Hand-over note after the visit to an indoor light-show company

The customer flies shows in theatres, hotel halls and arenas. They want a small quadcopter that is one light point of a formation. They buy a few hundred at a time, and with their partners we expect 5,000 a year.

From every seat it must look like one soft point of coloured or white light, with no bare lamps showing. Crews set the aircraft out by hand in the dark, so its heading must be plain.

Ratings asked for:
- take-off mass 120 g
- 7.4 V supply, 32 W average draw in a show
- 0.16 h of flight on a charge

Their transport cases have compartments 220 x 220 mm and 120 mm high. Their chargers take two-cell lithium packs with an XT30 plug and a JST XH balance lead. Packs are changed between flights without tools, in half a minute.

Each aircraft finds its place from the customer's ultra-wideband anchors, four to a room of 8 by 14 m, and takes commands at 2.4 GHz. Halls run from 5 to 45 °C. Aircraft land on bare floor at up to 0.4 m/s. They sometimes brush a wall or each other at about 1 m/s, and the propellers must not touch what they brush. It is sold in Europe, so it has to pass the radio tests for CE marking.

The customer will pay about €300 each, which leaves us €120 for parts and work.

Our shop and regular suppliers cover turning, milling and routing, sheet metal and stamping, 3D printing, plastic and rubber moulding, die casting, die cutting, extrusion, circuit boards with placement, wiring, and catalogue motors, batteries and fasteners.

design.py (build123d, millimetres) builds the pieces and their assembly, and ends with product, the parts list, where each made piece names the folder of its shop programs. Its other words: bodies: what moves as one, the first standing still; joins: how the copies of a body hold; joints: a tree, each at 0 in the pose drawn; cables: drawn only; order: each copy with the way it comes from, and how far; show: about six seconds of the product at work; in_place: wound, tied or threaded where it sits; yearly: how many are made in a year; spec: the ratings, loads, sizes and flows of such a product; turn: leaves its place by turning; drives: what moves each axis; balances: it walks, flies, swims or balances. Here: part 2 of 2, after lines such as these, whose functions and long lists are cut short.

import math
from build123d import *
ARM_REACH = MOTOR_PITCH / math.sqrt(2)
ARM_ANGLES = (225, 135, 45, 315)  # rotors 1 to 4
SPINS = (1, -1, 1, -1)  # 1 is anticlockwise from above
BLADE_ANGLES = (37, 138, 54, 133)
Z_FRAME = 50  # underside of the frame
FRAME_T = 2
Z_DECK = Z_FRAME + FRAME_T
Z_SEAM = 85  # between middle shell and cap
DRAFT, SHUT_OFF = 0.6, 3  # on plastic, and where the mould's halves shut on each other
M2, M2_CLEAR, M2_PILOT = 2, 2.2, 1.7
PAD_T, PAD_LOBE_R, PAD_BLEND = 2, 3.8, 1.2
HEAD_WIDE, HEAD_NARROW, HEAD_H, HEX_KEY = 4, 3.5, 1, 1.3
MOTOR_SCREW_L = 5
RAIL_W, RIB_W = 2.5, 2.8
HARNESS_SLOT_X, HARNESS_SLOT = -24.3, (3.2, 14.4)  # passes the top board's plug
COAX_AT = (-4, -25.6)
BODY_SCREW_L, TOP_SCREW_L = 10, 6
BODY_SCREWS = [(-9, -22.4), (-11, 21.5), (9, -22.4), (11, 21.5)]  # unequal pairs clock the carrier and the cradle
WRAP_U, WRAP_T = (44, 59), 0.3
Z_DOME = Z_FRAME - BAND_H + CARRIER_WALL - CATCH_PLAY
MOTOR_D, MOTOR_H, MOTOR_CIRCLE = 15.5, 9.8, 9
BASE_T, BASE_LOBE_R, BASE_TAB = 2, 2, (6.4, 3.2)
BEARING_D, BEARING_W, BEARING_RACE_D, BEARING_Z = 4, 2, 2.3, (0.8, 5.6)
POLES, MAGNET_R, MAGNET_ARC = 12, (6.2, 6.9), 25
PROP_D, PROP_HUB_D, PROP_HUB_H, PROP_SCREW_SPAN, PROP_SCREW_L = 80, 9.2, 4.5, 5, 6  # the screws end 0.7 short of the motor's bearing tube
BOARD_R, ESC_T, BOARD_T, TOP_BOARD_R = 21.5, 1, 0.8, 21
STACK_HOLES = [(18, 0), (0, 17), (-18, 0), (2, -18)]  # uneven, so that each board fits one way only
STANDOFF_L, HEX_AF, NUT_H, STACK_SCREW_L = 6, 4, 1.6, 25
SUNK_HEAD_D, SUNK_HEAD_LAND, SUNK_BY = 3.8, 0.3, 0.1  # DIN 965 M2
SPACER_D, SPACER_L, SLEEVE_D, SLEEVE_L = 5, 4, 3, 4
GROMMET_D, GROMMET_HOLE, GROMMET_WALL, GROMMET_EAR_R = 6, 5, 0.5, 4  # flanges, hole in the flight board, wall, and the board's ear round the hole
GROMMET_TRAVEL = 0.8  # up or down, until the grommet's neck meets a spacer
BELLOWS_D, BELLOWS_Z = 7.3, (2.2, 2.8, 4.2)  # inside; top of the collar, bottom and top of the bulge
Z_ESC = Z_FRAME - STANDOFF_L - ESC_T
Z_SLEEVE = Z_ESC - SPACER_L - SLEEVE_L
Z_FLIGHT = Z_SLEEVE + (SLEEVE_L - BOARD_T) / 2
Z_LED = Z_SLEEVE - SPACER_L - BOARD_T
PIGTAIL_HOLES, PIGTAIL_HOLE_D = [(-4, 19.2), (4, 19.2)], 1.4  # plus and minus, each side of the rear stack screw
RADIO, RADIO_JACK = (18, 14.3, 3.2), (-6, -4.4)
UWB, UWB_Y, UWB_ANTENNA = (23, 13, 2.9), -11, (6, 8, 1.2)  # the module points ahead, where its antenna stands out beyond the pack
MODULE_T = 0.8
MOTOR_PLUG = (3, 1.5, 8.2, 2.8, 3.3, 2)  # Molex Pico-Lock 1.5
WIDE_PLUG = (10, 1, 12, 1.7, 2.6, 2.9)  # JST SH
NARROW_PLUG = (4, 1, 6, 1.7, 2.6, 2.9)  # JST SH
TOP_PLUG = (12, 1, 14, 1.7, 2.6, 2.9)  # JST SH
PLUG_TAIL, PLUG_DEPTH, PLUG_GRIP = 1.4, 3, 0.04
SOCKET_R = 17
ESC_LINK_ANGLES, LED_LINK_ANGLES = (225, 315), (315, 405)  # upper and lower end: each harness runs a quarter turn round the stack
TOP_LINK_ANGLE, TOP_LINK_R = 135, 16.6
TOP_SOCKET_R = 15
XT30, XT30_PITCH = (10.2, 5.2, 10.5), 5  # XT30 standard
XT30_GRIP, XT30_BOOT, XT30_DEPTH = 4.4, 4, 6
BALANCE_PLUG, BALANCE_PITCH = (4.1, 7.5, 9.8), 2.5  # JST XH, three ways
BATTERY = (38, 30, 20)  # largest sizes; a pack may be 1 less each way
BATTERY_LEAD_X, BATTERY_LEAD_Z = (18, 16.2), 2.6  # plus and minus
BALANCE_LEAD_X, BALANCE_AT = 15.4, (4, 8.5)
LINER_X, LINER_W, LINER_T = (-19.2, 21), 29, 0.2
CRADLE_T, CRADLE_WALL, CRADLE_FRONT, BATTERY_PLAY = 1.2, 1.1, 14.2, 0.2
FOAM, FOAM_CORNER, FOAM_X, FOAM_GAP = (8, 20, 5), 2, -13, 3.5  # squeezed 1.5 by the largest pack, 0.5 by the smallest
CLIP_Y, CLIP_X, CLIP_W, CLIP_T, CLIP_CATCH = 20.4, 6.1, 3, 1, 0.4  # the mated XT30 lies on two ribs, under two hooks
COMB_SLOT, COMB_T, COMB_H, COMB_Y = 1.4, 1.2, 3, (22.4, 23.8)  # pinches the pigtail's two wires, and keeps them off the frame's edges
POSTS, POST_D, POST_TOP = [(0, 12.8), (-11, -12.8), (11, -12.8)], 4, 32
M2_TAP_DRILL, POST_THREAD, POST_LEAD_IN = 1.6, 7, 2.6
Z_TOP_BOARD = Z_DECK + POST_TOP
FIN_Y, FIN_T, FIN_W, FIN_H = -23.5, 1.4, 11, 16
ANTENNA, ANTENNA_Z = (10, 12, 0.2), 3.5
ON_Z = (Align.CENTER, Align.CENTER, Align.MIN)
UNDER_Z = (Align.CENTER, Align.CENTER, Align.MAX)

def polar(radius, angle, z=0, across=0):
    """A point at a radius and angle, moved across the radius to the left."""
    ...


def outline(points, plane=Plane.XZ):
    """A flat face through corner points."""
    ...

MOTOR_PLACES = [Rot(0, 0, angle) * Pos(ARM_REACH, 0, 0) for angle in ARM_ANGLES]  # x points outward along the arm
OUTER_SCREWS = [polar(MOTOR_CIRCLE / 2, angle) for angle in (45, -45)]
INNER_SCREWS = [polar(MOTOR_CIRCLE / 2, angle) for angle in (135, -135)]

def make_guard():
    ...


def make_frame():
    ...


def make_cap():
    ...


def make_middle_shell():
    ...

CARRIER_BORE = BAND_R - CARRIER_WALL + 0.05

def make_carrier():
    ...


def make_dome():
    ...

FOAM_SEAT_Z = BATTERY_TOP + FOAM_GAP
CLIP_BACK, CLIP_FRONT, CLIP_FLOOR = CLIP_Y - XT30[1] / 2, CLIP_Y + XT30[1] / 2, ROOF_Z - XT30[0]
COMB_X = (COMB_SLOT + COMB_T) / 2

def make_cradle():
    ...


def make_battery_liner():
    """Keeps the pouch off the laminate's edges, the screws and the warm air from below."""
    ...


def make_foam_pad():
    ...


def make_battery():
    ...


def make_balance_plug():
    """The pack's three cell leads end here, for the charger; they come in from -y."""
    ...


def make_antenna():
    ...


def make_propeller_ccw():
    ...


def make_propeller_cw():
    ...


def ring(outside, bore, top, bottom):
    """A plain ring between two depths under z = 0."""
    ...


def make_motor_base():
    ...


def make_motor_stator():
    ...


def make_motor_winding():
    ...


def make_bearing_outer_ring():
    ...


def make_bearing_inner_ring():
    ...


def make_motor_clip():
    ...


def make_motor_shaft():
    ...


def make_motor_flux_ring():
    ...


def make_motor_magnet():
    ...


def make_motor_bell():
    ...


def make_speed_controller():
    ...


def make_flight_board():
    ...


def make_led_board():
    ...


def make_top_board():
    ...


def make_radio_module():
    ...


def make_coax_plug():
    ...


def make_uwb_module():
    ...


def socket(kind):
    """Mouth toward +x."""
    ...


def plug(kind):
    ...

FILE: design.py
def xt30_section(inset=0):
    x, y = XT30[0] / 2 - inset, XT30[1] / 2 - inset
    return outline([(-x, -y), (x - 1.3, -y), (x, 1.3 - y), (x, y - 1.3), (x - 1.3, y), (-x, y)], Plane.XY)


def xt30_boot():
    """The section of the heat-shrink boot over the solder cups."""
    with BuildSketch() as boot:
        RectangleRounded(XT30[0] - 0.6, XT30[1] - 0.6, 1.5)
    return boot.sketch


def make_xt30_socket():
    with BuildPart() as housing:
        extrude(xt30_section(), XT30[2])
        extrude(Pos(0, 0, XT30[2] - XT30_DEPTH) * xt30_section(0.6), XT30_DEPTH, mode=Mode.SUBTRACT)
        extrude(xt30_boot(), -XT30_BOOT)
    return housing.part


def make_xt30_plug():
    with BuildPart() as housing:
        extrude(xt30_section(0.6 - PLUG_GRIP / 2), -XT30_DEPTH)
        chamfer(housing.edges().group_by(Axis.Z)[0], 0.3)
        extrude(xt30_section(), XT30_GRIP)
        extrude(Pos(0, 0, XT30_GRIP) * xt30_boot(), XT30_BOOT)
    return housing.part


# ---------------------------------------------------------------- small bought parts
def shank(length, point=0.25):
    return outline([(0, 0), (M2 / 2, 0), (M2 / 2, point - length), (M2 / 2 - min(point, 0.8), -length), (0, -length)])


def low_head_screw(head, length):
    """An M2 screw with a flat, low head and a hexagon socket; the origin lies under its head."""
    with BuildPart() as screw:
        Cylinder(head / 2, HEAD_H, align=ON_Z)
        revolve(shank(length), Axis.Z)
        with BuildSketch(Plane.XY.offset(HEAD_H)):
            RegularPolygon(HEX_KEY / 2, 6, major_radius=False)
        extrude(amount=-0.8 * HEAD_H, mode=Mode.SUBTRACT)
    return screw.part


def pan_head_screw(length, point, head=3.8, height=1.6):
    """A cross-recessed pan head; the origin lies under it."""
    with BuildPart() as screw:
        Cylinder(head / 2, height, align=ON_Z)
        fillet(screw.edges().group_by(Axis.Z)[-1], 0.4 * height)
        revolve(shank(length, point), Axis.Z)
        with Locations((0, 0, height)):
            with PolarLocations(0, 2, 0, 180):
                Box(head / 2, 0.45, 0.7 * height, align=UNDER_Z, mode=Mode.SUBTRACT)
    return screw.part


def make_stack_screw():
    """Countersunk; the origin is the top of its head."""
    r = SUNK_HEAD_D / 2
    with BuildPart() as screw:
        revolve(outline([(0, 0), (r, 0), (r, -SUNK_HEAD_LAND), (0, -SUNK_HEAD_LAND - r)]), Axis.Z)
        revolve(shank(STACK_SCREW_L), Axis.Z)
        with PolarLocations(0, 2, 0, 180):
            Box(r, 0.45, 1, align=UNDER_Z, mode=Mode.SUBTRACT)
    return screw.part


def hexagon(length):
    """A nut or standoff, tapped M2 right through."""
    with BuildPart() as nut:
        with BuildSketch():
            RegularPolygon(HEX_AF / 2, 6, major_radius=False)
            Circle(M2 / 2, mode=Mode.SUBTRACT)
        extrude(amount=length)
    return nut.part


def make_spacer():
    with BuildPart() as spacer:
        Cylinder(SPACER_D / 2, SPACER_L, align=ON_Z)
        chamfer(spacer.edges().filter_by(GeomType.CIRCLE), 0.2)
        Cylinder(M2_CLEAR / 2, SPACER_L, align=ON_Z, mode=Mode.SUBTRACT)
    return spacer.part


def make_sleeve():
    return ring(SLEEVE_D, M2_CLEAR, -SLEEVE_L, 0)


# ---------------------------------------------------------------- soft mount of the flight board
GROMMET_H, GROMMET_NECK = SPACER_L + SLEEVE_L - GROMMET_TRAVEL, GROMMET_HOLE / 2 - GROMMET_WALL
GROMMET_GRIP = 0.1  # the collar's bore is this much under its spacer


def grommet_bore():
    """Radius and height of the grommet's inside, from the LED board upward."""
    collar, bulge, (start, low, high) = (SPACER_D - GROMMET_GRIP) / 2, BELLOWS_D / 2, BELLOWS_Z
    return [(collar + 0.2, 0), (collar, 0.3), (collar, start), (bulge, low), (bulge, high), (GROMMET_NECK, SPACER_L + GROMMET_TRAVEL + 0.2), (GROMMET_NECK, GROMMET_H)]


def make_grommet():
    """A bellows of 30 Shore A: its collar grips the lower spacer, and its neck carries the board 0.5 clear of the sleeve."""
    flange, bulge, (start, low, high), groove = GROMMET_D / 2, BELLOWS_D / 2 + GROMMET_WALL, BELLOWS_Z, Z_FLIGHT - Z_LED - BOARD_T
    bellows = [(flange, start - 0.3), (bulge, low - 0.3), (bulge, high + 0.35), (flange, groove - 0.5)]
    neck = [(flange, groove), (GROMMET_HOLE / 2, groove), (GROMMET_HOLE / 2, groove + BOARD_T), (flange, groove + BOARD_T), (flange, GROMMET_H - 0.5), (GROMMET_HOLE / 2 - 0.1, GROMMET_H)]
    with BuildPart() as grommet:
        with BuildSketch(Plane.XZ) as section:
            Polygon((flange + 0.1, 0), *bellows, *neck, *grommet_bore()[::-1], align=None)
            fillet(section.vertices().group_by(Axis.X)[-1], GROMMET_WALL + 0.3)
            fillet([v for v in section.vertices() if abs(v.X - BELLOWS_D / 2) < 1e-6], 0.3)
        revolve(axis=Axis.Z)
    return grommet.part


# ---------------------------------------------------------------- wiring
PHASE_D, SIGNAL_D, POWER_D, BALANCE_D, COAX_D = 0.9, 0.6, 1.6, 0.9, 0.8
PIGTAIL_SWAY = ((-0.25, -0.9), (0, 3))  # plus and minus pass each other: slope and offset along y


def make_lead_wrap():
    """Tape round an arm's rib and the three leads under it; z = 0 is the frame's underside."""
    height = FRAME_T + PHASE_D + 0.2
    with BuildPart() as wrap:
        with BuildSketch(Plane.YZ):
            with Locations((0, FRAME_T - height / 2)):
                RectangleRounded(RIB_W + 2 * WRAP_T + 0.2, height + 2 * WRAP_T, 0.6)
                Rectangle(RIB_W + 0.2, height, mode=Mode.SUBTRACT)
        extrude(amount=WRAP_U[1] - WRAP_U[0])
    return wrap.part


def on_board(angle, z, radius=SOCKET_R, under=False):
    """The place of a socket that faces outward from a board's face at z."""
    return Pos(polar(radius, angle, z)) * Rot(0, 0, angle) * Rot(180 * under, 0, 0)


MOTOR_SOCKETS = [on_board(angle, Z_ESC + ESC_T) for angle in ARM_ANGLES]
WIDE_SOCKETS = [on_board(ESC_LINK_ANGLES[0], Z_ESC, under=True), on_board(ESC_LINK_ANGLES[1], Z_FLIGHT, under=True)]
TOP_SOCKETS = [on_board(TOP_LINK_ANGLE, Z_FLIGHT, TOP_LINK_R, under=True), on_board(180, Z_TOP_BOARD, TOP_SOCKET_R, under=True)]
NARROW_SOCKETS = [on_board(LED_LINK_ANGLES[0], Z_FLIGHT + BOARD_T), on_board(LED_LINK_ANGLES[1], Z_LED + BOARD_T)]
STATORS = [Pos(0, 0, Z_FRAME) * place for place in MOTOR_PLACES]
ROTORS = [Pos(place.position) * Rot(0, 0, angle) for place, angle in zip(STATORS, BLADE_ANGLES)]
Z_XT30, XT30_END = Z_DECK + CLIP_FLOOR + XT30[0] / 2, (XT30[2] + XT30_GRIP) / 2 + XT30_BOOT  # the mated pair lies along x, plus above minus
XT30_CUPS, POLE_COLOURS = (Z_XT30 + XT30_PITCH / 2, Z_XT30 - XT30_PITCH / 2), ("red rubber", "black rubber")
XT30_PLACE = Pos(XT30_BOOT - XT30_END, CLIP_Y, Z_XT30) * Rot(0, 90, 0)
Z_BATTERY = Z_DECK + LINER_T
Z_RADIO = Z_FLIGHT + BOARD_T
ANTENNA_PLACE = Pos(0, FIN_Y - FIN_T, Z_DECK) * Rot(90 - DRAFT, 0, 0) * Pos(0, ANTENNA_Z, 0)
UP, DOWN, LEFT, RIGHT = (0, 0, 1), (0, 0, -1), (-1, 0, 0), (1, 0, 0)


def cable(d, colour, *points):
    """Each point is a place and the way the cable runs there."""
    return {"d": d, "finish": colour, "through": [["frame", list(Vector(at)), list(Vector(way).normalized())] for at, way in points]}


def pins(kind):
    return [(k - (kind[0] - 1) / 2) * kind[1] for k in range(kind[0])]


def phase_leads():
    under_rib, rear = Z_FRAME - PHASE_D / 2 - 0.1, SOCKET_R + MOTOR_PLUG[4] + PLUG_TAIL
    for angle in ARM_ANGLES:
        for w in pins(MOTOR_PLUG):
            close, way = w / MOTOR_PLUG[1] * PHASE_D, polar(-1, angle)
            run = [polar(u, angle, under_rib, close) for u in (ARM_REACH - BASE_TAB[0], WRAP_U[1], WRAP_U[0], CARRIER_BORE)]
            yield cable(PHASE_D, "black rubber", *[(at, way) for at in run], (polar(rear, angle, Z_ESC + ESC_T + MOTOR_PLUG[5] / 2, w), way))


def link(kind, angles, z_from, z_to, colours, bend=2.2):
    """A harness of about 45 mm that hangs in a loose quarter turn round the stack, three wires deep, so that it doesn't bridge the grommets."""
    rear, (first, last) = SOCKET_R + kind[4] + PLUG_TAIL, angles
    for k, (w, colour) in enumerate(zip(pins(kind), colours)):
        radius = BOARD_R + bend + k % 3 * SIGNAL_D
        start, end = (angle + math.degrees(math.asin((w + side * (radius - rear)) / radius)) for angle, side in ((first, 1), (last, -1)))
        fall = Vector(0, 0, (z_to - z_from) / math.radians(end - start) / radius)
        arc = [(polar(radius, start + t * (end - start), z_from + t * (z_to - z_from)), polar(1, start + t * (end - start) + 90) + fall) for t in (0, 0.5, 1)]
        yield cable(SIGNAL_D, colour + " plastic", (polar(rear, first, z_from, w), polar(1, first)), *arc, (polar(rear, last, z_to, w), polar(-1, last)))


def riser(colours, bend=2.6):
    """The harness from the flight board up through the frame's slot to the top board."""
    rear, out, lift = TOP_LINK_R + TOP_PLUG[4] + PLUG_TAIL, polar(1, TOP_LINK_ANGLE), TOP_PLUG[5] / 2
    for k, (w, colour) in enumerate(zip(pins(TOP_PLUG), colours)):  # on the slant the wires lie two deep
        start, slot = polar(rear + bend, TOP_LINK_ANGLE, Z_FLIGHT - lift + bend, w), Vector(HARNESS_SLOT_X, -w, Z_FRAME)
        middle = polar(-HARNESS_SLOT_X + (-1) ** (k + 1) * SIGNAL_D, (TOP_LINK_ANGLE + 180) / 2 + math.degrees(w / -HARNESS_SLOT_X), (start.Z + slot.Z) / 2 - w / 5)
        yield cable(SIGNAL_D, colour + " plastic", (polar(rear, TOP_LINK_ANGLE, Z_FLIGHT - lift, w), out), (start, UP), (middle, slot - start - Vector(0, 0, 7)), (slot, UP),
                    ((HARNESS_SLOT_X, -w, Z_TOP_BOARD - lift - 5), UP), ((-TOP_SOCKET_R - TOP_PLUG[4] - PLUG_TAIL, -w, Z_TOP_BOARD - lift), RIGHT))


def swerve(start, end, way):
    """Two arcs that take a cable sideways, after which it runs the same way again."""
    start, end, way = Vector(start), Vector(end), Vector(way).normalized()
    chord = (end - start).normalized()
    return (start, way), ((start + end) / 2, chord * 2 * chord.dot(way) - way), (end, way)


def power_leads():
    """From the pack's side, up and round into the plug."""
    side, low = BATTERY[1] / 2, Z_BATTERY + BATTERY_LEAD_Z
    for x, cup, colour in zip(BATTERY_LEAD_X, XT30_CUPS, POLE_COLOURS):
        yield cable(POWER_D, colour, ((x, side, low), (0, 1, 0)), ((x, CLIP_Y, low + CLIP_Y - side), UP), ((x, CLIP_Y, cup - x + XT30_END), UP), ((XT30_END, CLIP_Y, cup), LEFT))


def pigtail(bend=3 * POWER_D):
    """From the speed controller through the deck and the comb, and in a loop to the socket; with 30 mm free, the pair comes out of its clip and is parted between the fingers."""
    comb = Z_DECK + COMB_H - 0.4
    for hole, x, y, cup, (fan, sway), colour in zip(PIGTAIL_HOLES, (-COMB_X, COMB_X), COMB_Y, XT30_CUPS, PIGTAIL_SWAY, POLE_COLOURS):
        low, way = cup - 2 * bend, Vector(-1, fan, 0)
        bow = Vector(x, y, comb + bend) + way * bend
        yield cable(POWER_D, colour, *swerve((*hole, Z_ESC + ESC_T), (x, y, Z_DECK + 0.7), UP), ((x, y, comb), UP), *swerve(bow, (-XT30_END, CLIP_Y + sway, low), way),
                    ((-XT30_END - bend, CLIP_Y + sway / 2 + fan * bend / 2, low + bend), (0, -sway / 8 - fan / 2, 1)), ((-XT30_END, CLIP_Y, cup), RIGHT))


def balance_leads():
    """Folded round the pack's corner, to the plug that is tucked against its end."""
    side, x = -BATTERY[1] / 2, (BATTERY[0] + BALANCE_PLUG[0]) / 2
    for k, colour in zip((-1, 0, 1), ("black", "white", "red")):
        z = Z_BATTERY + BALANCE_AT[1] + k * BALANCE_PITCH
        yield cable(BALANCE_D, colour + " rubber", ((BALANCE_LEAD_X, side, z), (0, -1, 0)), (((BALANCE_LEAD_X + x) / 2, side - (x - BALANCE_LEAD_X) / 2, z), (1, 0, 0)),
                    ((x, side, z), (0, 1, 0)), ((x, BALANCE_AT[0], z), (0, 1, 0)))


def coax_lead(bend=2.6):
    """Down through the frame, then close round the speed controller's edge, inside the harness."""
    feed, z, edge = (ANTENNA_PLACE * Pos(COAX_AT[0], 0.3, ANTENNA[2] + 0.5)).position, Z_RADIO + MODULE_T + 1.8, -BOARD_R - COAX_D / 2
    return cable(COAX_D, "grey plastic", (feed, DOWN), ((*COAX_AT, Z_FRAME), DOWN), ((COAX_AT[0], edge, z + bend), DOWN),
                 ((COAX_AT[0], edge + bend, z), (0, 1, 0)), ((RADIO_JACK[0], RADIO_JACK[1] - 3.4, z), (0, 1, 0)))


if __name__ == "__main__":
    base, stator, winding, bell, shaft, clip = make_motor_base(), make_motor_stator(), make_motor_winding(), make_motor_bell(), make_motor_shaft(), make_motor_clip()
    flux_ring, magnet, outer_ring, inner_ring = make_motor_flux_ring(), make_motor_magnet(), make_bearing_outer_ring(), make_bearing_inner_ring()
    ccw, cw, wrap = make_propeller_ccw(), make_propeller_cw(), make_lead_wrap()
    spacer, sleeve, grommet, standoff, nut = make_spacer(), make_sleeve(), make_grommet(), hexagon(STANDOFF_L), hexagon(NUT_H)
    wide_screw, narrow_screw, prop_screw = low_head_screw(HEAD_WIDE, MOTOR_SCREW_L), low_head_screw(HEAD_NARROW, MOTOR_SCREW_L), low_head_screw(HEAD_WIDE, PROP_SCREW_L)
    stack_screw, body_screw, board_screw = make_stack_screw(), pan_head_screw(BODY_SCREW_L, 1.6), pan_head_screw(TOP_SCREW_L, 0.25)
    screw_seat, flip = Pos(0, 0, FRAME_T + PAD_T - HEAD_H), Rot(180, 0, 0)
    assembly = Compound(children=[
        Pos(0, 0, 0) * make_guard(),  # Guard-1
        Pos(0, 0, Z_FRAME) * make_frame(),  # Frame-1
        Pos(0, 0, Z_FRAME) * make_carrier(),  # Carrier-1
        Pos(0, 0, Z_DECK) * make_middle_shell(),  # Middle shell-1
        Pos(0, 0, Z_SEAM) * make_cap(),  # Cap-1
        Pos(0, 0, Z_DOME) * make_dome(),  # Lower dome-1
        *[place * base for place in STATORS],  # Motor base
        *[place * stator for place in STATORS],  # Motor stator
        *[place * winding for place in STATORS],  # Motor winding
        *[place * Pos(0, 0, -z) * outer_ring for place in STATORS for z in BEARING_Z],  # Bearing outer ring
        *[place * Pos(0, 0, -z) * inner_ring for place in ROTORS for z in BEARING_Z],  # Bearing inner ring
        *[place * shaft for place in ROTORS],  # Motor shaft
        *[place * clip for place in ROTORS],  # Motor clip
        *[place * bell for place in ROTORS],  # Motor bell
        *[place * flux_ring for place in ROTORS],  # Motor flux ring
        *[place * Rot(0, 0, 360 / POLES * k) * magnet for place in ROTORS for k in range(POLES)],  # Motor magnet
        *[place * screw_seat * Pos(at) * wide_screw for place in STATORS for at in OUTER_SCREWS],  # Outer motor screw
        *[place * screw_seat * Pos(at) * narrow_screw for place in STATORS for at in INNER_SCREWS],  # Inner motor screw
        *[place * Pos(0, 0, -MOTOR_H) * ccw for place in ROTORS[0::2]],  # Propeller CCW
        *[place * Pos(0, 0, -MOTOR_H) * cw for place in ROTORS[1::2]],  # Propeller CW
        *[place * Pos(side * PROP_SCREW_SPAN / 2, 0, -MOTOR_H - PROP_HUB_H) * flip * prop_screw for place in ROTORS for side in (1, -1)],  # Propeller screw
        *[Rot(0, 0, angle) * Pos(WRAP_U[0], 0, Z_FRAME) * wrap for angle in ARM_ANGLES],  # Lead wrap
        Pos(0, 0, Z_ESC) * make_speed_controller(),  # Speed controller-1
        Pos(0, 0, Z_FLIGHT) * make_flight_board(),  # Flight board-1
        Pos(0, 0, Z_LED) * make_led_board(),  # LED board-1
        Pos(0, 0, Z_TOP_BOARD) * make_top_board(),  # Top board-1
        *[Pos(x, y, z - SPACER_L) * spacer for z in (Z_ESC, Z_SLEEVE) for x, y in STACK_HOLES],  # Spacer
        *[Pos(x, y, Z_LED + BOARD_T) * grommet for x, y in STACK_HOLES],  # Grommet
        *[Pos(x, y, Z_SLEEVE) * sleeve for x, y in STACK_HOLES],  # Grommet sleeve
        *[Pos(x, y, Z_DECK - SUNK_BY) * stack_screw for x, y in STACK_HOLES],  # Stack screw
        *[Pos(x, y, Z_FRAME - STANDOFF_L) * standoff for x, y in STACK_HOLES],  # Standoff
        *[Pos(x, y, Z_LED - NUT_H) * nut for x, y in STACK_HOLES],  # Stack nut
        *[place * socket(MOTOR_PLUG) for place in MOTOR_SOCKETS],  # Motor socket
        *[place * plug(MOTOR_PLUG) for place in MOTOR_SOCKETS],  # Motor plug
        *[place * socket(WIDE_PLUG) for place in WIDE_SOCKETS],  # Signal socket
        *[place * plug(WIDE_PLUG) for place in WIDE_SOCKETS],  # Signal plug
        *[place * socket(TOP_PLUG) for place in TOP_SOCKETS],  # Top socket
        *[place * plug(TOP_PLUG) for place in TOP_SOCKETS],  # Top plug
        *[place * socket(NARROW_PLUG) for place in NARROW_SOCKETS],  # LED socket
        *[place * plug(NARROW_PLUG) for place in NARROW_SOCKETS],  # LED plug
        Pos(0, 0, Z_RADIO) * make_radio_module(),  # Radio module-1
        Pos(*RADIO_JACK, Z_RADIO + MODULE_T + 0.4) * make_coax_plug(),  # Coax plug-1
        Pos(0, UWB_Y, Z_TOP_BOARD + BOARD_T) * Rot(0, 0, -90) * make_uwb_module(),  # UWB module-1
        Pos(0, 0, Z_DECK) * make_cradle(),  # Cradle-1
        *[Pos(x, y, Z_DECK + CRADLE_T) * body_screw for x, y in BODY_SCREWS],  # Body screw
        *[Pos(x, y, Z_TOP_BOARD + BOARD_T) * board_screw for x, y in POSTS],  # Top board screw
        Pos(FOAM_X, 0, Z_DECK + FOAM_SEAT_Z - FOAM[2]) * make_foam_pad(),  # Foam pad-1
        ANTENNA_PLACE * make_antenna(),  # Antenna-1
        Pos(sum(LINER_X) / 2, 0, Z_DECK) * make_battery_liner(),  # Battery liner-1
        Pos(0, 0, Z_BATTERY) * make_battery(),  # Battery-1
        Pos(BATTERY[0] / 2, BALANCE_AT[0], Z_BATTERY + BALANCE_AT[1]) * make_balance_plug(),  # Balance plug-1
        XT30_PLACE * make_xt30_socket(),  # Battery socket-1
        XT30_PLACE * Pos(0, 0, XT30[2]) * make_xt30_plug(),  # Battery plug-1
    ])


def copies(name, *numbers):
    return [f"{name}-{n}" for n in numbers]


def stator_parts(n):
    return [f"Motor {name}-{n}" for name in ("base", "stator", "winding")] + copies("Bearing outer ring", 2 * n - 1, 2 * n)


def rotor_parts(n):
    return [f"Motor {name}-{n}" for name in ("bell", "shaft", "clip", "flux ring")] + copies("Bearing inner ring", 2 * n - 1, 2 * n) + copies("Motor magnet", *range(POLES * (n - 1) + 1, POLES * n + 1))


def put(names, way=None, travel=30):
    names = [names] if isinstance(names, str) else names
    return {"put": names, "from": list(way), "travel": travel} if way else {"put": names}


def thread(at, start, end, male=False):
    return {"male": male, "d": M2, "pitch": 0.4, "from": [at[0], at[1], start], "to": [at[0], at[1], end]}


def bought(name, material, finish, grams, **more):
    return {"bought": name, "material": material, "finish": finish, "grams": grams, **more}


def machine_screw(head, length, finish):
    return bought(f"low-head hexagon socket screw M2x{length}, head {head}, with locking patch", "steel", finish, 0.15, threads=[thread((0, 0), 0, -length, True)])


FOUR, EIGHT = range(1, 5), range(1, 9)
MOTOR = "brushless outrunner motor 1204, 5000 KV, 7.4 V 3.5 A, shaft 1.5"
PACK = "lithium polymer pack 2S, 7.4 V, 900 mAh, 25 C, with protection board, thermistor and JST XH balance lead"
PROPELLERS = ("Propeller CCW-1", "Propeller CW-1", "Propeller CCW-2", "Propeller CW-2")
SOCKET_BOARDS = {"Signal socket-1": "Speed controller-1", "Signal socket-2": "Flight board-1", "Top socket-1": "Flight board-1", "Top socket-2": "Top board-1",
                 "LED socket-1": "Flight board-1", "LED socket-2": "LED board-1", **{f"Motor socket-{n}": "Speed controller-1" for n in FOUR}}
HALF_PLUG = WIDE_PLUG[5] / 2


def spin(turns, seconds, weights=(1, 1, 1, 1)):
    return {"move": {f"rotor {n}": 360 * turns * weight for n, weight in zip(FOUR, weights)}, "seconds": seconds, "steady": True}


product = {
    "name": "Indoor formation light show quadcopter",
    "yearly": 5000,
    "balances": True,
    "pieces": {
        "Guard": {"folder": "guard", "material": "PA6-GF30", "finish": "#232326 plastic"},
        "Frame": {"folder": "frame", "material": "phenolic laminate", "finish": "#2c2c30 plastic"},
        "Carrier": {"folder": "carrier", "material": "PC", "finish": "#e6e6ea plastic"},
        "Middle shell": {"folder": "middle_shell", "material": "PP", "finish": "#dcdee6 plastic"},
        "Cap": {"folder": "cap", "material": "PP", "finish": "#f2f2f0 plastic"},
        "Lower dome": {"folder": "lower_dome", "material": "PP", "finish": "#dad8e2 plastic"},
        "Cradle": {"folder": "cradle", "material": "PC", "finish": "white plastic", "threads": [thread(at, POST_TOP, POST_TOP - POST_THREAD) for at in POSTS]},
        "Grommet": {"folder": "grommet", "material": "silicone", "finish": "#e8e8ea rubber"},
        "Propeller CCW": {"folder": "propeller_ccw", "material": "PA6", "finish": "#d4d4d6 plastic"},
        "Propeller CW": {"folder": "propeller_cw", "material": "PA6", "finish": "#d4d4d6 plastic"},
        "Foam pad": {"folder": "foam_pad", "material": "foam", "finish": "dark grey foam"},
        "Battery liner": {"folder": "battery_liner", "material": "PET", "finish": "white plastic"},
        "Speed controller": {"folder": "speed_controller", "material": "FR4", "finish": "#1d3f8f plastic"},
        "Flight board": {"folder": "flight_board", "material": "FR4", "finish": "#1d6b3a plastic"},
        "LED board": {"folder": "led_board", "material": "FR4", "finish": "white plastic"},
        "Top board": {"folder": "top_board", "material": "FR4", "finish": "white plastic"},
        "Motor base": bought(MOTOR, "aluminium 7075", "black anodised", 0.45, threads=[thread((at.X, at.Y), 0, -BASE_T) for at in OUTER_SCREWS + INNER_SCREWS]),
        "Motor stator": bought(MOTOR, "silicon steel", "blackened steel", 1.1),
        "Motor winding": bought(MOTOR, "copper", "copper", 0.6),
        "Bearing outer ring": bought(MOTOR, "bearing steel", "steel", 0.08),
        "Bearing inner ring": bought(MOTOR, "bearing steel", "steel", 0.03),
        "Motor shaft": bought(MOTOR, "stainless steel", "steel", 0.18),
        "Motor clip": bought(MOTOR, "spring steel", "steel", 0.01),
        "Motor bell": bought(MOTOR, "aluminium 7075", "black anodised", 0.45, threads=[thread((side * PROP_SCREW_SPAN / 2, 0), -MOTOR_H, 2 - MOTOR_H) for side in (1, -1)]),
        "Motor flux ring": bought(MOTOR, "steel", "#e0e0e2 paint", 0.9),
        "Motor magnet": bought(MOTOR, "neodymium", "nickel", 0.07),
        "Outer motor screw": machine_screw(HEAD_WIDE, MOTOR_SCREW_L, "zinc steel"),
        "Inner motor screw": machine_screw(HEAD_NARROW, MOTOR_SCREW_L, "zinc steel"),
        "Propeller screw": machine_screw(HEAD_WIDE, PROP_SCREW_L, "blackened steel"),  # 0.05 N m: 14 MPa on the hub
        "Stack screw": bought(f"countersunk cross-recess screw DIN 965 M2x{STACK_SCREW_L}, aluminium 7075", "aluminium 7075", "aluminium", 0.23, threads=[thread((0, 0), -1.2, -STACK_SCREW_L, True)]),
        "Standoff": bought(f"hexagon standoff M2 x {STANDOFF_L}, tapped through, 4 across flats, nylon", "pa6", "natural white nylon", 0.07, threads=[thread((0, 0), 0, STANDOFF_L)]),
        "Stack nut": bought("hexagon nut DIN 934 M2, nylon", "pa6", "natural white nylon", 0.02, threads=[thread((0, 0), 0, NUT_H)]),
        "Body screw": {"bought": f"TAPPING 2x{BODY_SCREW_L}"},

        "Top board screw": bought(f"pan head cross-recess screw M2x{TOP_SCREW_L}, nylon", "pa6", "natural white nylon", 0.04, threads=[thread((0, 0), 0, -TOP_SCREW_L, True)]),
        "Lead wrap": bought("adhesive cloth harness tape, 15 wide", "fabric", "#18181a plastic", 0.05),
        "Spacer": bought("round spacer M2 x 4, bore 2.2, outside 5, nylon", "pa6", "natural white nylon", 0.07),
        "Grommet sleeve": bought("round spacer M2 x 4, bore 2.2, outside 3, aluminium", "aluminium", "aluminium", 0.03),
        "Motor socket": bought("Molex Pico-Lock 504050-0391 socket, 3 ways, 3.5 A", "PA9T", "black plastic", 0.1),
        "Motor plug": bought("Molex Pico-Lock 504051-0301 plug, 3 ways, 3.5 A", "PBT", "#e8e2d0 plastic", 0.06),
        "Signal socket": bought("JST SM10B-SRSS-TB socket, 10 ways, 1 A", "PA9T", "#e8e2d0 plastic", 0.15),
        "Signal plug": bought("JST SHR-10V-S plug, 10 ways, 1 A", "PBT", "white plastic", 0.1),
        "Top socket": bought("JST SM12B-SRSS-TB socket, 12 ways, 1 A", "PA9T", "#e8e2d0 plastic", 0.17),
        "Top plug": bought("JST SHR-12V-S plug, 12 ways, 1 A", "PBT", "white plastic", 0.12),
        "LED socket": bought("JST SM04B-SRSS-TB socket, 4 ways, 1 A", "PA9T", "#e8e2d0 plastic", 0.08),
        "LED plug": bought("JST SHR-04V-S plug, 4 ways, 1 A", "PBT", "white plastic", 0.05),
        "Radio module": bought("ESP32-C3-WROOM-02U 2.4 GHz radio module, 3.3 V", "FR4 and tinplate", "nickel", 1.4),
        "Coax plug": bought("U.FL plug", "brass", "gold", 0.03),
        "Antenna": bought("self-adhesive flexible 2.4 GHz antenna, 12 x 10", "polyimide", "black plastic", 0.15),
        "UWB module": bought("DWM3000 UWB transceiver module with antenna, 3.3 V", "FR4 and tinplate", "nickel", 1.4),
        "Battery": bought(PACK, "pouch cells", "#8f96a6 plastic", 44),
        "Balance plug": bought(PACK, "nylon", "white plastic", 0.2),
        "Battery socket": bought("XT30U-M connector, 15 A, with heat-shrink boot", "nylon and brass", "#e8c020 plastic", 0.6),
        "Battery plug": bought("XT30U-F connector, 15 A, with heat-shrink boot", "nylon and brass", "#e8c020 plastic", 0.8),
    },
    "bodies": {"frame": ["Guard-1", "Frame-1"],
               **{f"rotor {n}": rotor_parts(n) + [PROPELLERS[n - 1]] + copies("Propeller screw", 2 * n - 1, 2 * n) for n in FOUR}},
    "joins": [
        ["Lower dome-1", "Carrier-1", "snap"], ["Middle shell-1", "Carrier-1", "snap"], ["Cap-1", "Middle shell-1", "snap"], ["Battery-1", "Cradle-1", "snap"],
        ["Foam pad-1", "Cradle-1", "glue"], ["Antenna-1", "Cradle-1", "glue"], ["Battery liner-1", "Frame-1", "glue"],
        ["Battery plug-1", "Battery socket-1", "press"],  # sprung pins grip, not the housings
        ["Coax plug-1", "Radio module-1", "press"],  # it clicks over a groove of the jack
        ["Radio module-1", "Flight board-1", "solder"], ["UWB module-1", "Top board-1", "solder"],
        ["Battery socket-1", "Cradle-1", "snap"], *[[f"Grommet-{n}", f"Spacer-{n + 4}", "press"] for n in FOUR],
        *[[name, board, "solder"] for name, board in SOCKET_BOARDS.items()],
        *[[name.replace("socket", "plug"), name, "press"] for name in SOCKET_BOARDS],  # SH plugs have friction locks and Pico-Lock plugs two latches
        *[[f"Lead wrap-{n}", "Frame-1", "glue"] for n in FOUR],
    ],
    "joints": [{"name": f"rotor {n}", "type": "hinge", "on": "frame", "moves": f"rotor {n}", "at": list(STATORS[n - 1].position), "axis": [0, 0, SPINS[n - 1]]} for n in FOUR],
    # 1.9 mN m an ampere above 0.25 A of idle current. Hover: 14,700 rpm, 2.6 mN m, 1.6 A. The throttle is capped at 5.8 V: 22,000 rpm, 3.4 A, 0.75 N.
    "drives": [{"joint": f"rotor {n}", "by": [f"Motor stator-{n}", f"Motor flux ring-{n}"], "rated": 0.004, "peak": 0.006, "speed": 132000} for n in FOUR],
    # Rails
    #   VBAT 7.4 V: battery, 20 AWG leads, XT30 on a pigtail of the speed controller; 4.3 A in hover, 12 A peak. The XT30 is the switch: pulling it isolates everything.
    #   It is plugged and parted between the fingers, so that its force reaches no board, and is parked in the cradle's clip; a comb on the cradle holds the pigtail.
    #   The pack is changed for each flight and charged off the aircraft, through its XT30 and balance plug.
    #   The pack's own board cuts it off on a short circuit; ceramic capacitors and a 10 V suppressor take the surge of plugging in; a 2 A fuse guards the harness to the flight board.
    #   +5V 1.2 A: converter on the flight board, to the LEDs and the top board.
    #   The processor holds the lower LEDs to 1.3 W and the upper ones to 0.7 W, on average over 30 s; each of the two boards has a thermistor, and is dimmed when that passes 70 C.
    #   +3V3 0.5 A: converter on the flight board, to processor, sensors and radio.
    #   The speed controller makes its own 3.3 V with a linear regulator, the top board with a converter (55 mA for the listening UWB module).
    # Loads
    #   Motors 1 to 4, 3.4 A peak: three half bridges (12 A) and a controller each on the speed controller, by three 26 AWG leads and a Pico-Lock plug (3.5 A).
    #   Each half bridge is two N-channel switches and a bootstrapped push-pull driver on VBAT: 5.5 V or more on both gates within 0.1 us; the dead time is 0.3 us.
    #   No brakes or encoders: the controllers commutate by back EMF and brake electrically.
    #   Stop: unless the processor holds ARM high, the controllers have no supply, and pull-downs at the drivers hold all 24 switches off; watchdog and radio stop release it.
    #   Speed signals (through 4k7, too weak to feed the controllers), ARM, current signal and fused VBAT: ten-way harness between speed controller and flight board.
    #   Inertial sensor, barometer, flash and radio lie on the flight board, which swings on its grommets at 70 to 120 Hz, far under the rotors' 245 Hz; the radio's antenna hangs on a coaxial lead.
    #   Eight lower LEDs and their thermistor: four-way harness. Four upper LEDs, their thermistor, the UWB module and the compass, 40 mm over the bridges: twelve-way harness through the frame's slot.
    # Air: the rotors draw it in at the dome's louvre, through the LED board and round the stack; and in at the back of the hood, under the top board and down through the deck. It leaves under the arms.
    "cables": [
        *phase_leads(), *power_leads(), *pigtail(), *balance_leads(), coax_lead(),
        *link(WIDE_PLUG, ESC_LINK_ANGLES, Z_ESC - HALF_PLUG, Z_FLIGHT - HALF_PLUG, ["red"] * 2 + ["white"] * 6 + ["black"] * 2),
        *link(NARROW_PLUG, LED_LINK_ANGLES, Z_FLIGHT + BOARD_T + HALF_PLUG, Z_LED + BOARD_T + HALF_PLUG, ["red", "white", "white", "black"]),
        *riser(["white"] * TOP_PLUG[0]),
    ],
    "order": [
        put("Guard-1"),
        {**put("Frame-1", UP), "turn": {"at": [0, 0, Z_FRAME], "axis": list(UP), "angle": 45}},
        *[put(stator_parts(n) + rotor_parts(n), DOWN, 55) for n in FOUR],
        put(copies("Outer motor screw", *EIGHT) + copies("Inner motor screw", *EIGHT), UP, 10),
        put(copies("Stack screw", *FOUR), UP, 30),
        put(copies("Standoff", *FOUR), DOWN, 55),  # they lock the screws to the frame; with the aircraft on its back, boards and spacers then drop onto these four studs
        put("Battery liner-1", UP, 10),
        {"group": "speed controller", "steps": [put("Speed controller-1"), put(copies("Motor socket", *FOUR), UP, 5), put("Signal socket-1", DOWN, 5)]},
        put("@speed controller", DOWN, 60),
        put(copies("Spacer", *FOUR), DOWN, 50),
        put(copies("Grommet sleeve", *FOUR), DOWN, 45),
        {"group": "flight board", "steps": [
            put("Flight board-1"), put(["Radio module-1", "LED socket-1"], UP, 5), put(["Signal socket-2", "Top socket-1"], DOWN, 5),
            put(copies("Grommet", *FOUR), DOWN, 6), put(copies("Spacer", 5, 6, 7, 8), DOWN, 6), put("Coax plug-1", UP, 5)]},
        put("@flight board", DOWN, 50),
        {"group": "LED board", "steps": [put("LED board-1"), put("LED socket-2", UP, 5)]},
        put("@LED board", DOWN, 40),
        put(copies("Stack nut", *FOUR), DOWN, 40),
        *[put(f"Motor plug-{n}", polar(1, ARM_ANGLES[n - 1]), 8) for n in FOUR],
        {"put": copies("Lead wrap", *FOUR), "in_place": "wound"},
        {"put": ["Carrier-1"], "path": [[0, 0, -30], [110, 110, 0]]},
        *[put(f"Signal plug-{n}", polar(1, angle), 8) for n, angle in enumerate(ESC_LINK_ANGLES, 1)],
        put("Top plug-1", polar(1, TOP_LINK_ANGLE), 8),
        *[put(f"LED plug-{n}", polar(1, angle), 8) for n, angle in enumerate(LED_LINK_ANGLES, 1)],
        {"group": "cradle", "steps": [put("Cradle-1"), put("Foam pad-1", DOWN)]},
        put("@cradle", UP),
        put(copies("Body screw", *FOUR), UP, 40),
        put("Antenna-1", (0, -1, 0), 5),  # it came up through the frame's slot with the flight board, on its lead
        {"group": "top board", "steps": [put("Top board-1"), put("UWB module-1", UP, 5), put("Top socket-2", DOWN, 5)]},
        put("@top board", UP, 10),
        put(copies("Top board screw", 1, 2, 3), UP, 10),
        put("Top plug-2", LEFT, 10),
        *[{"put": [name], "path": [[0, 0, -20], list(polar(90, angle))]} for name, angle in zip(PROPELLERS, ARM_ANGLES)],
        put(copies("Propeller screw", *EIGHT), DOWN, 45),
        put("Lower dome-1", DOWN, 50),
        {"put": ["Battery-1", "Balance plug-1"], "path": [[45, 0, 0], [0, 0, 40]]},
        {"group": "XT30", "steps": [put("Battery socket-1"), put("Battery plug-1", RIGHT, 8)]},  # the socket came up through the deck with the speed controller, on its pigtail
        put("@XT30", (0, 1, 0), 12),
        {"group": "hood", "steps": [put("Middle shell-1"), put("Cap-1", UP, 10)]},
        put("@hood", UP, 45),
    ],
    "show": [spin(1, 1), {"light": True, "seconds": 0.5}, spin(6, 2), spin(12, 1.5, (1.2, 0.9, 1.2, 0.9)), spin(20, 1.5)],
    "spec": {"grams": 120, "volts": 7.4, "watts": 32, "run_hours": 0.16},
}
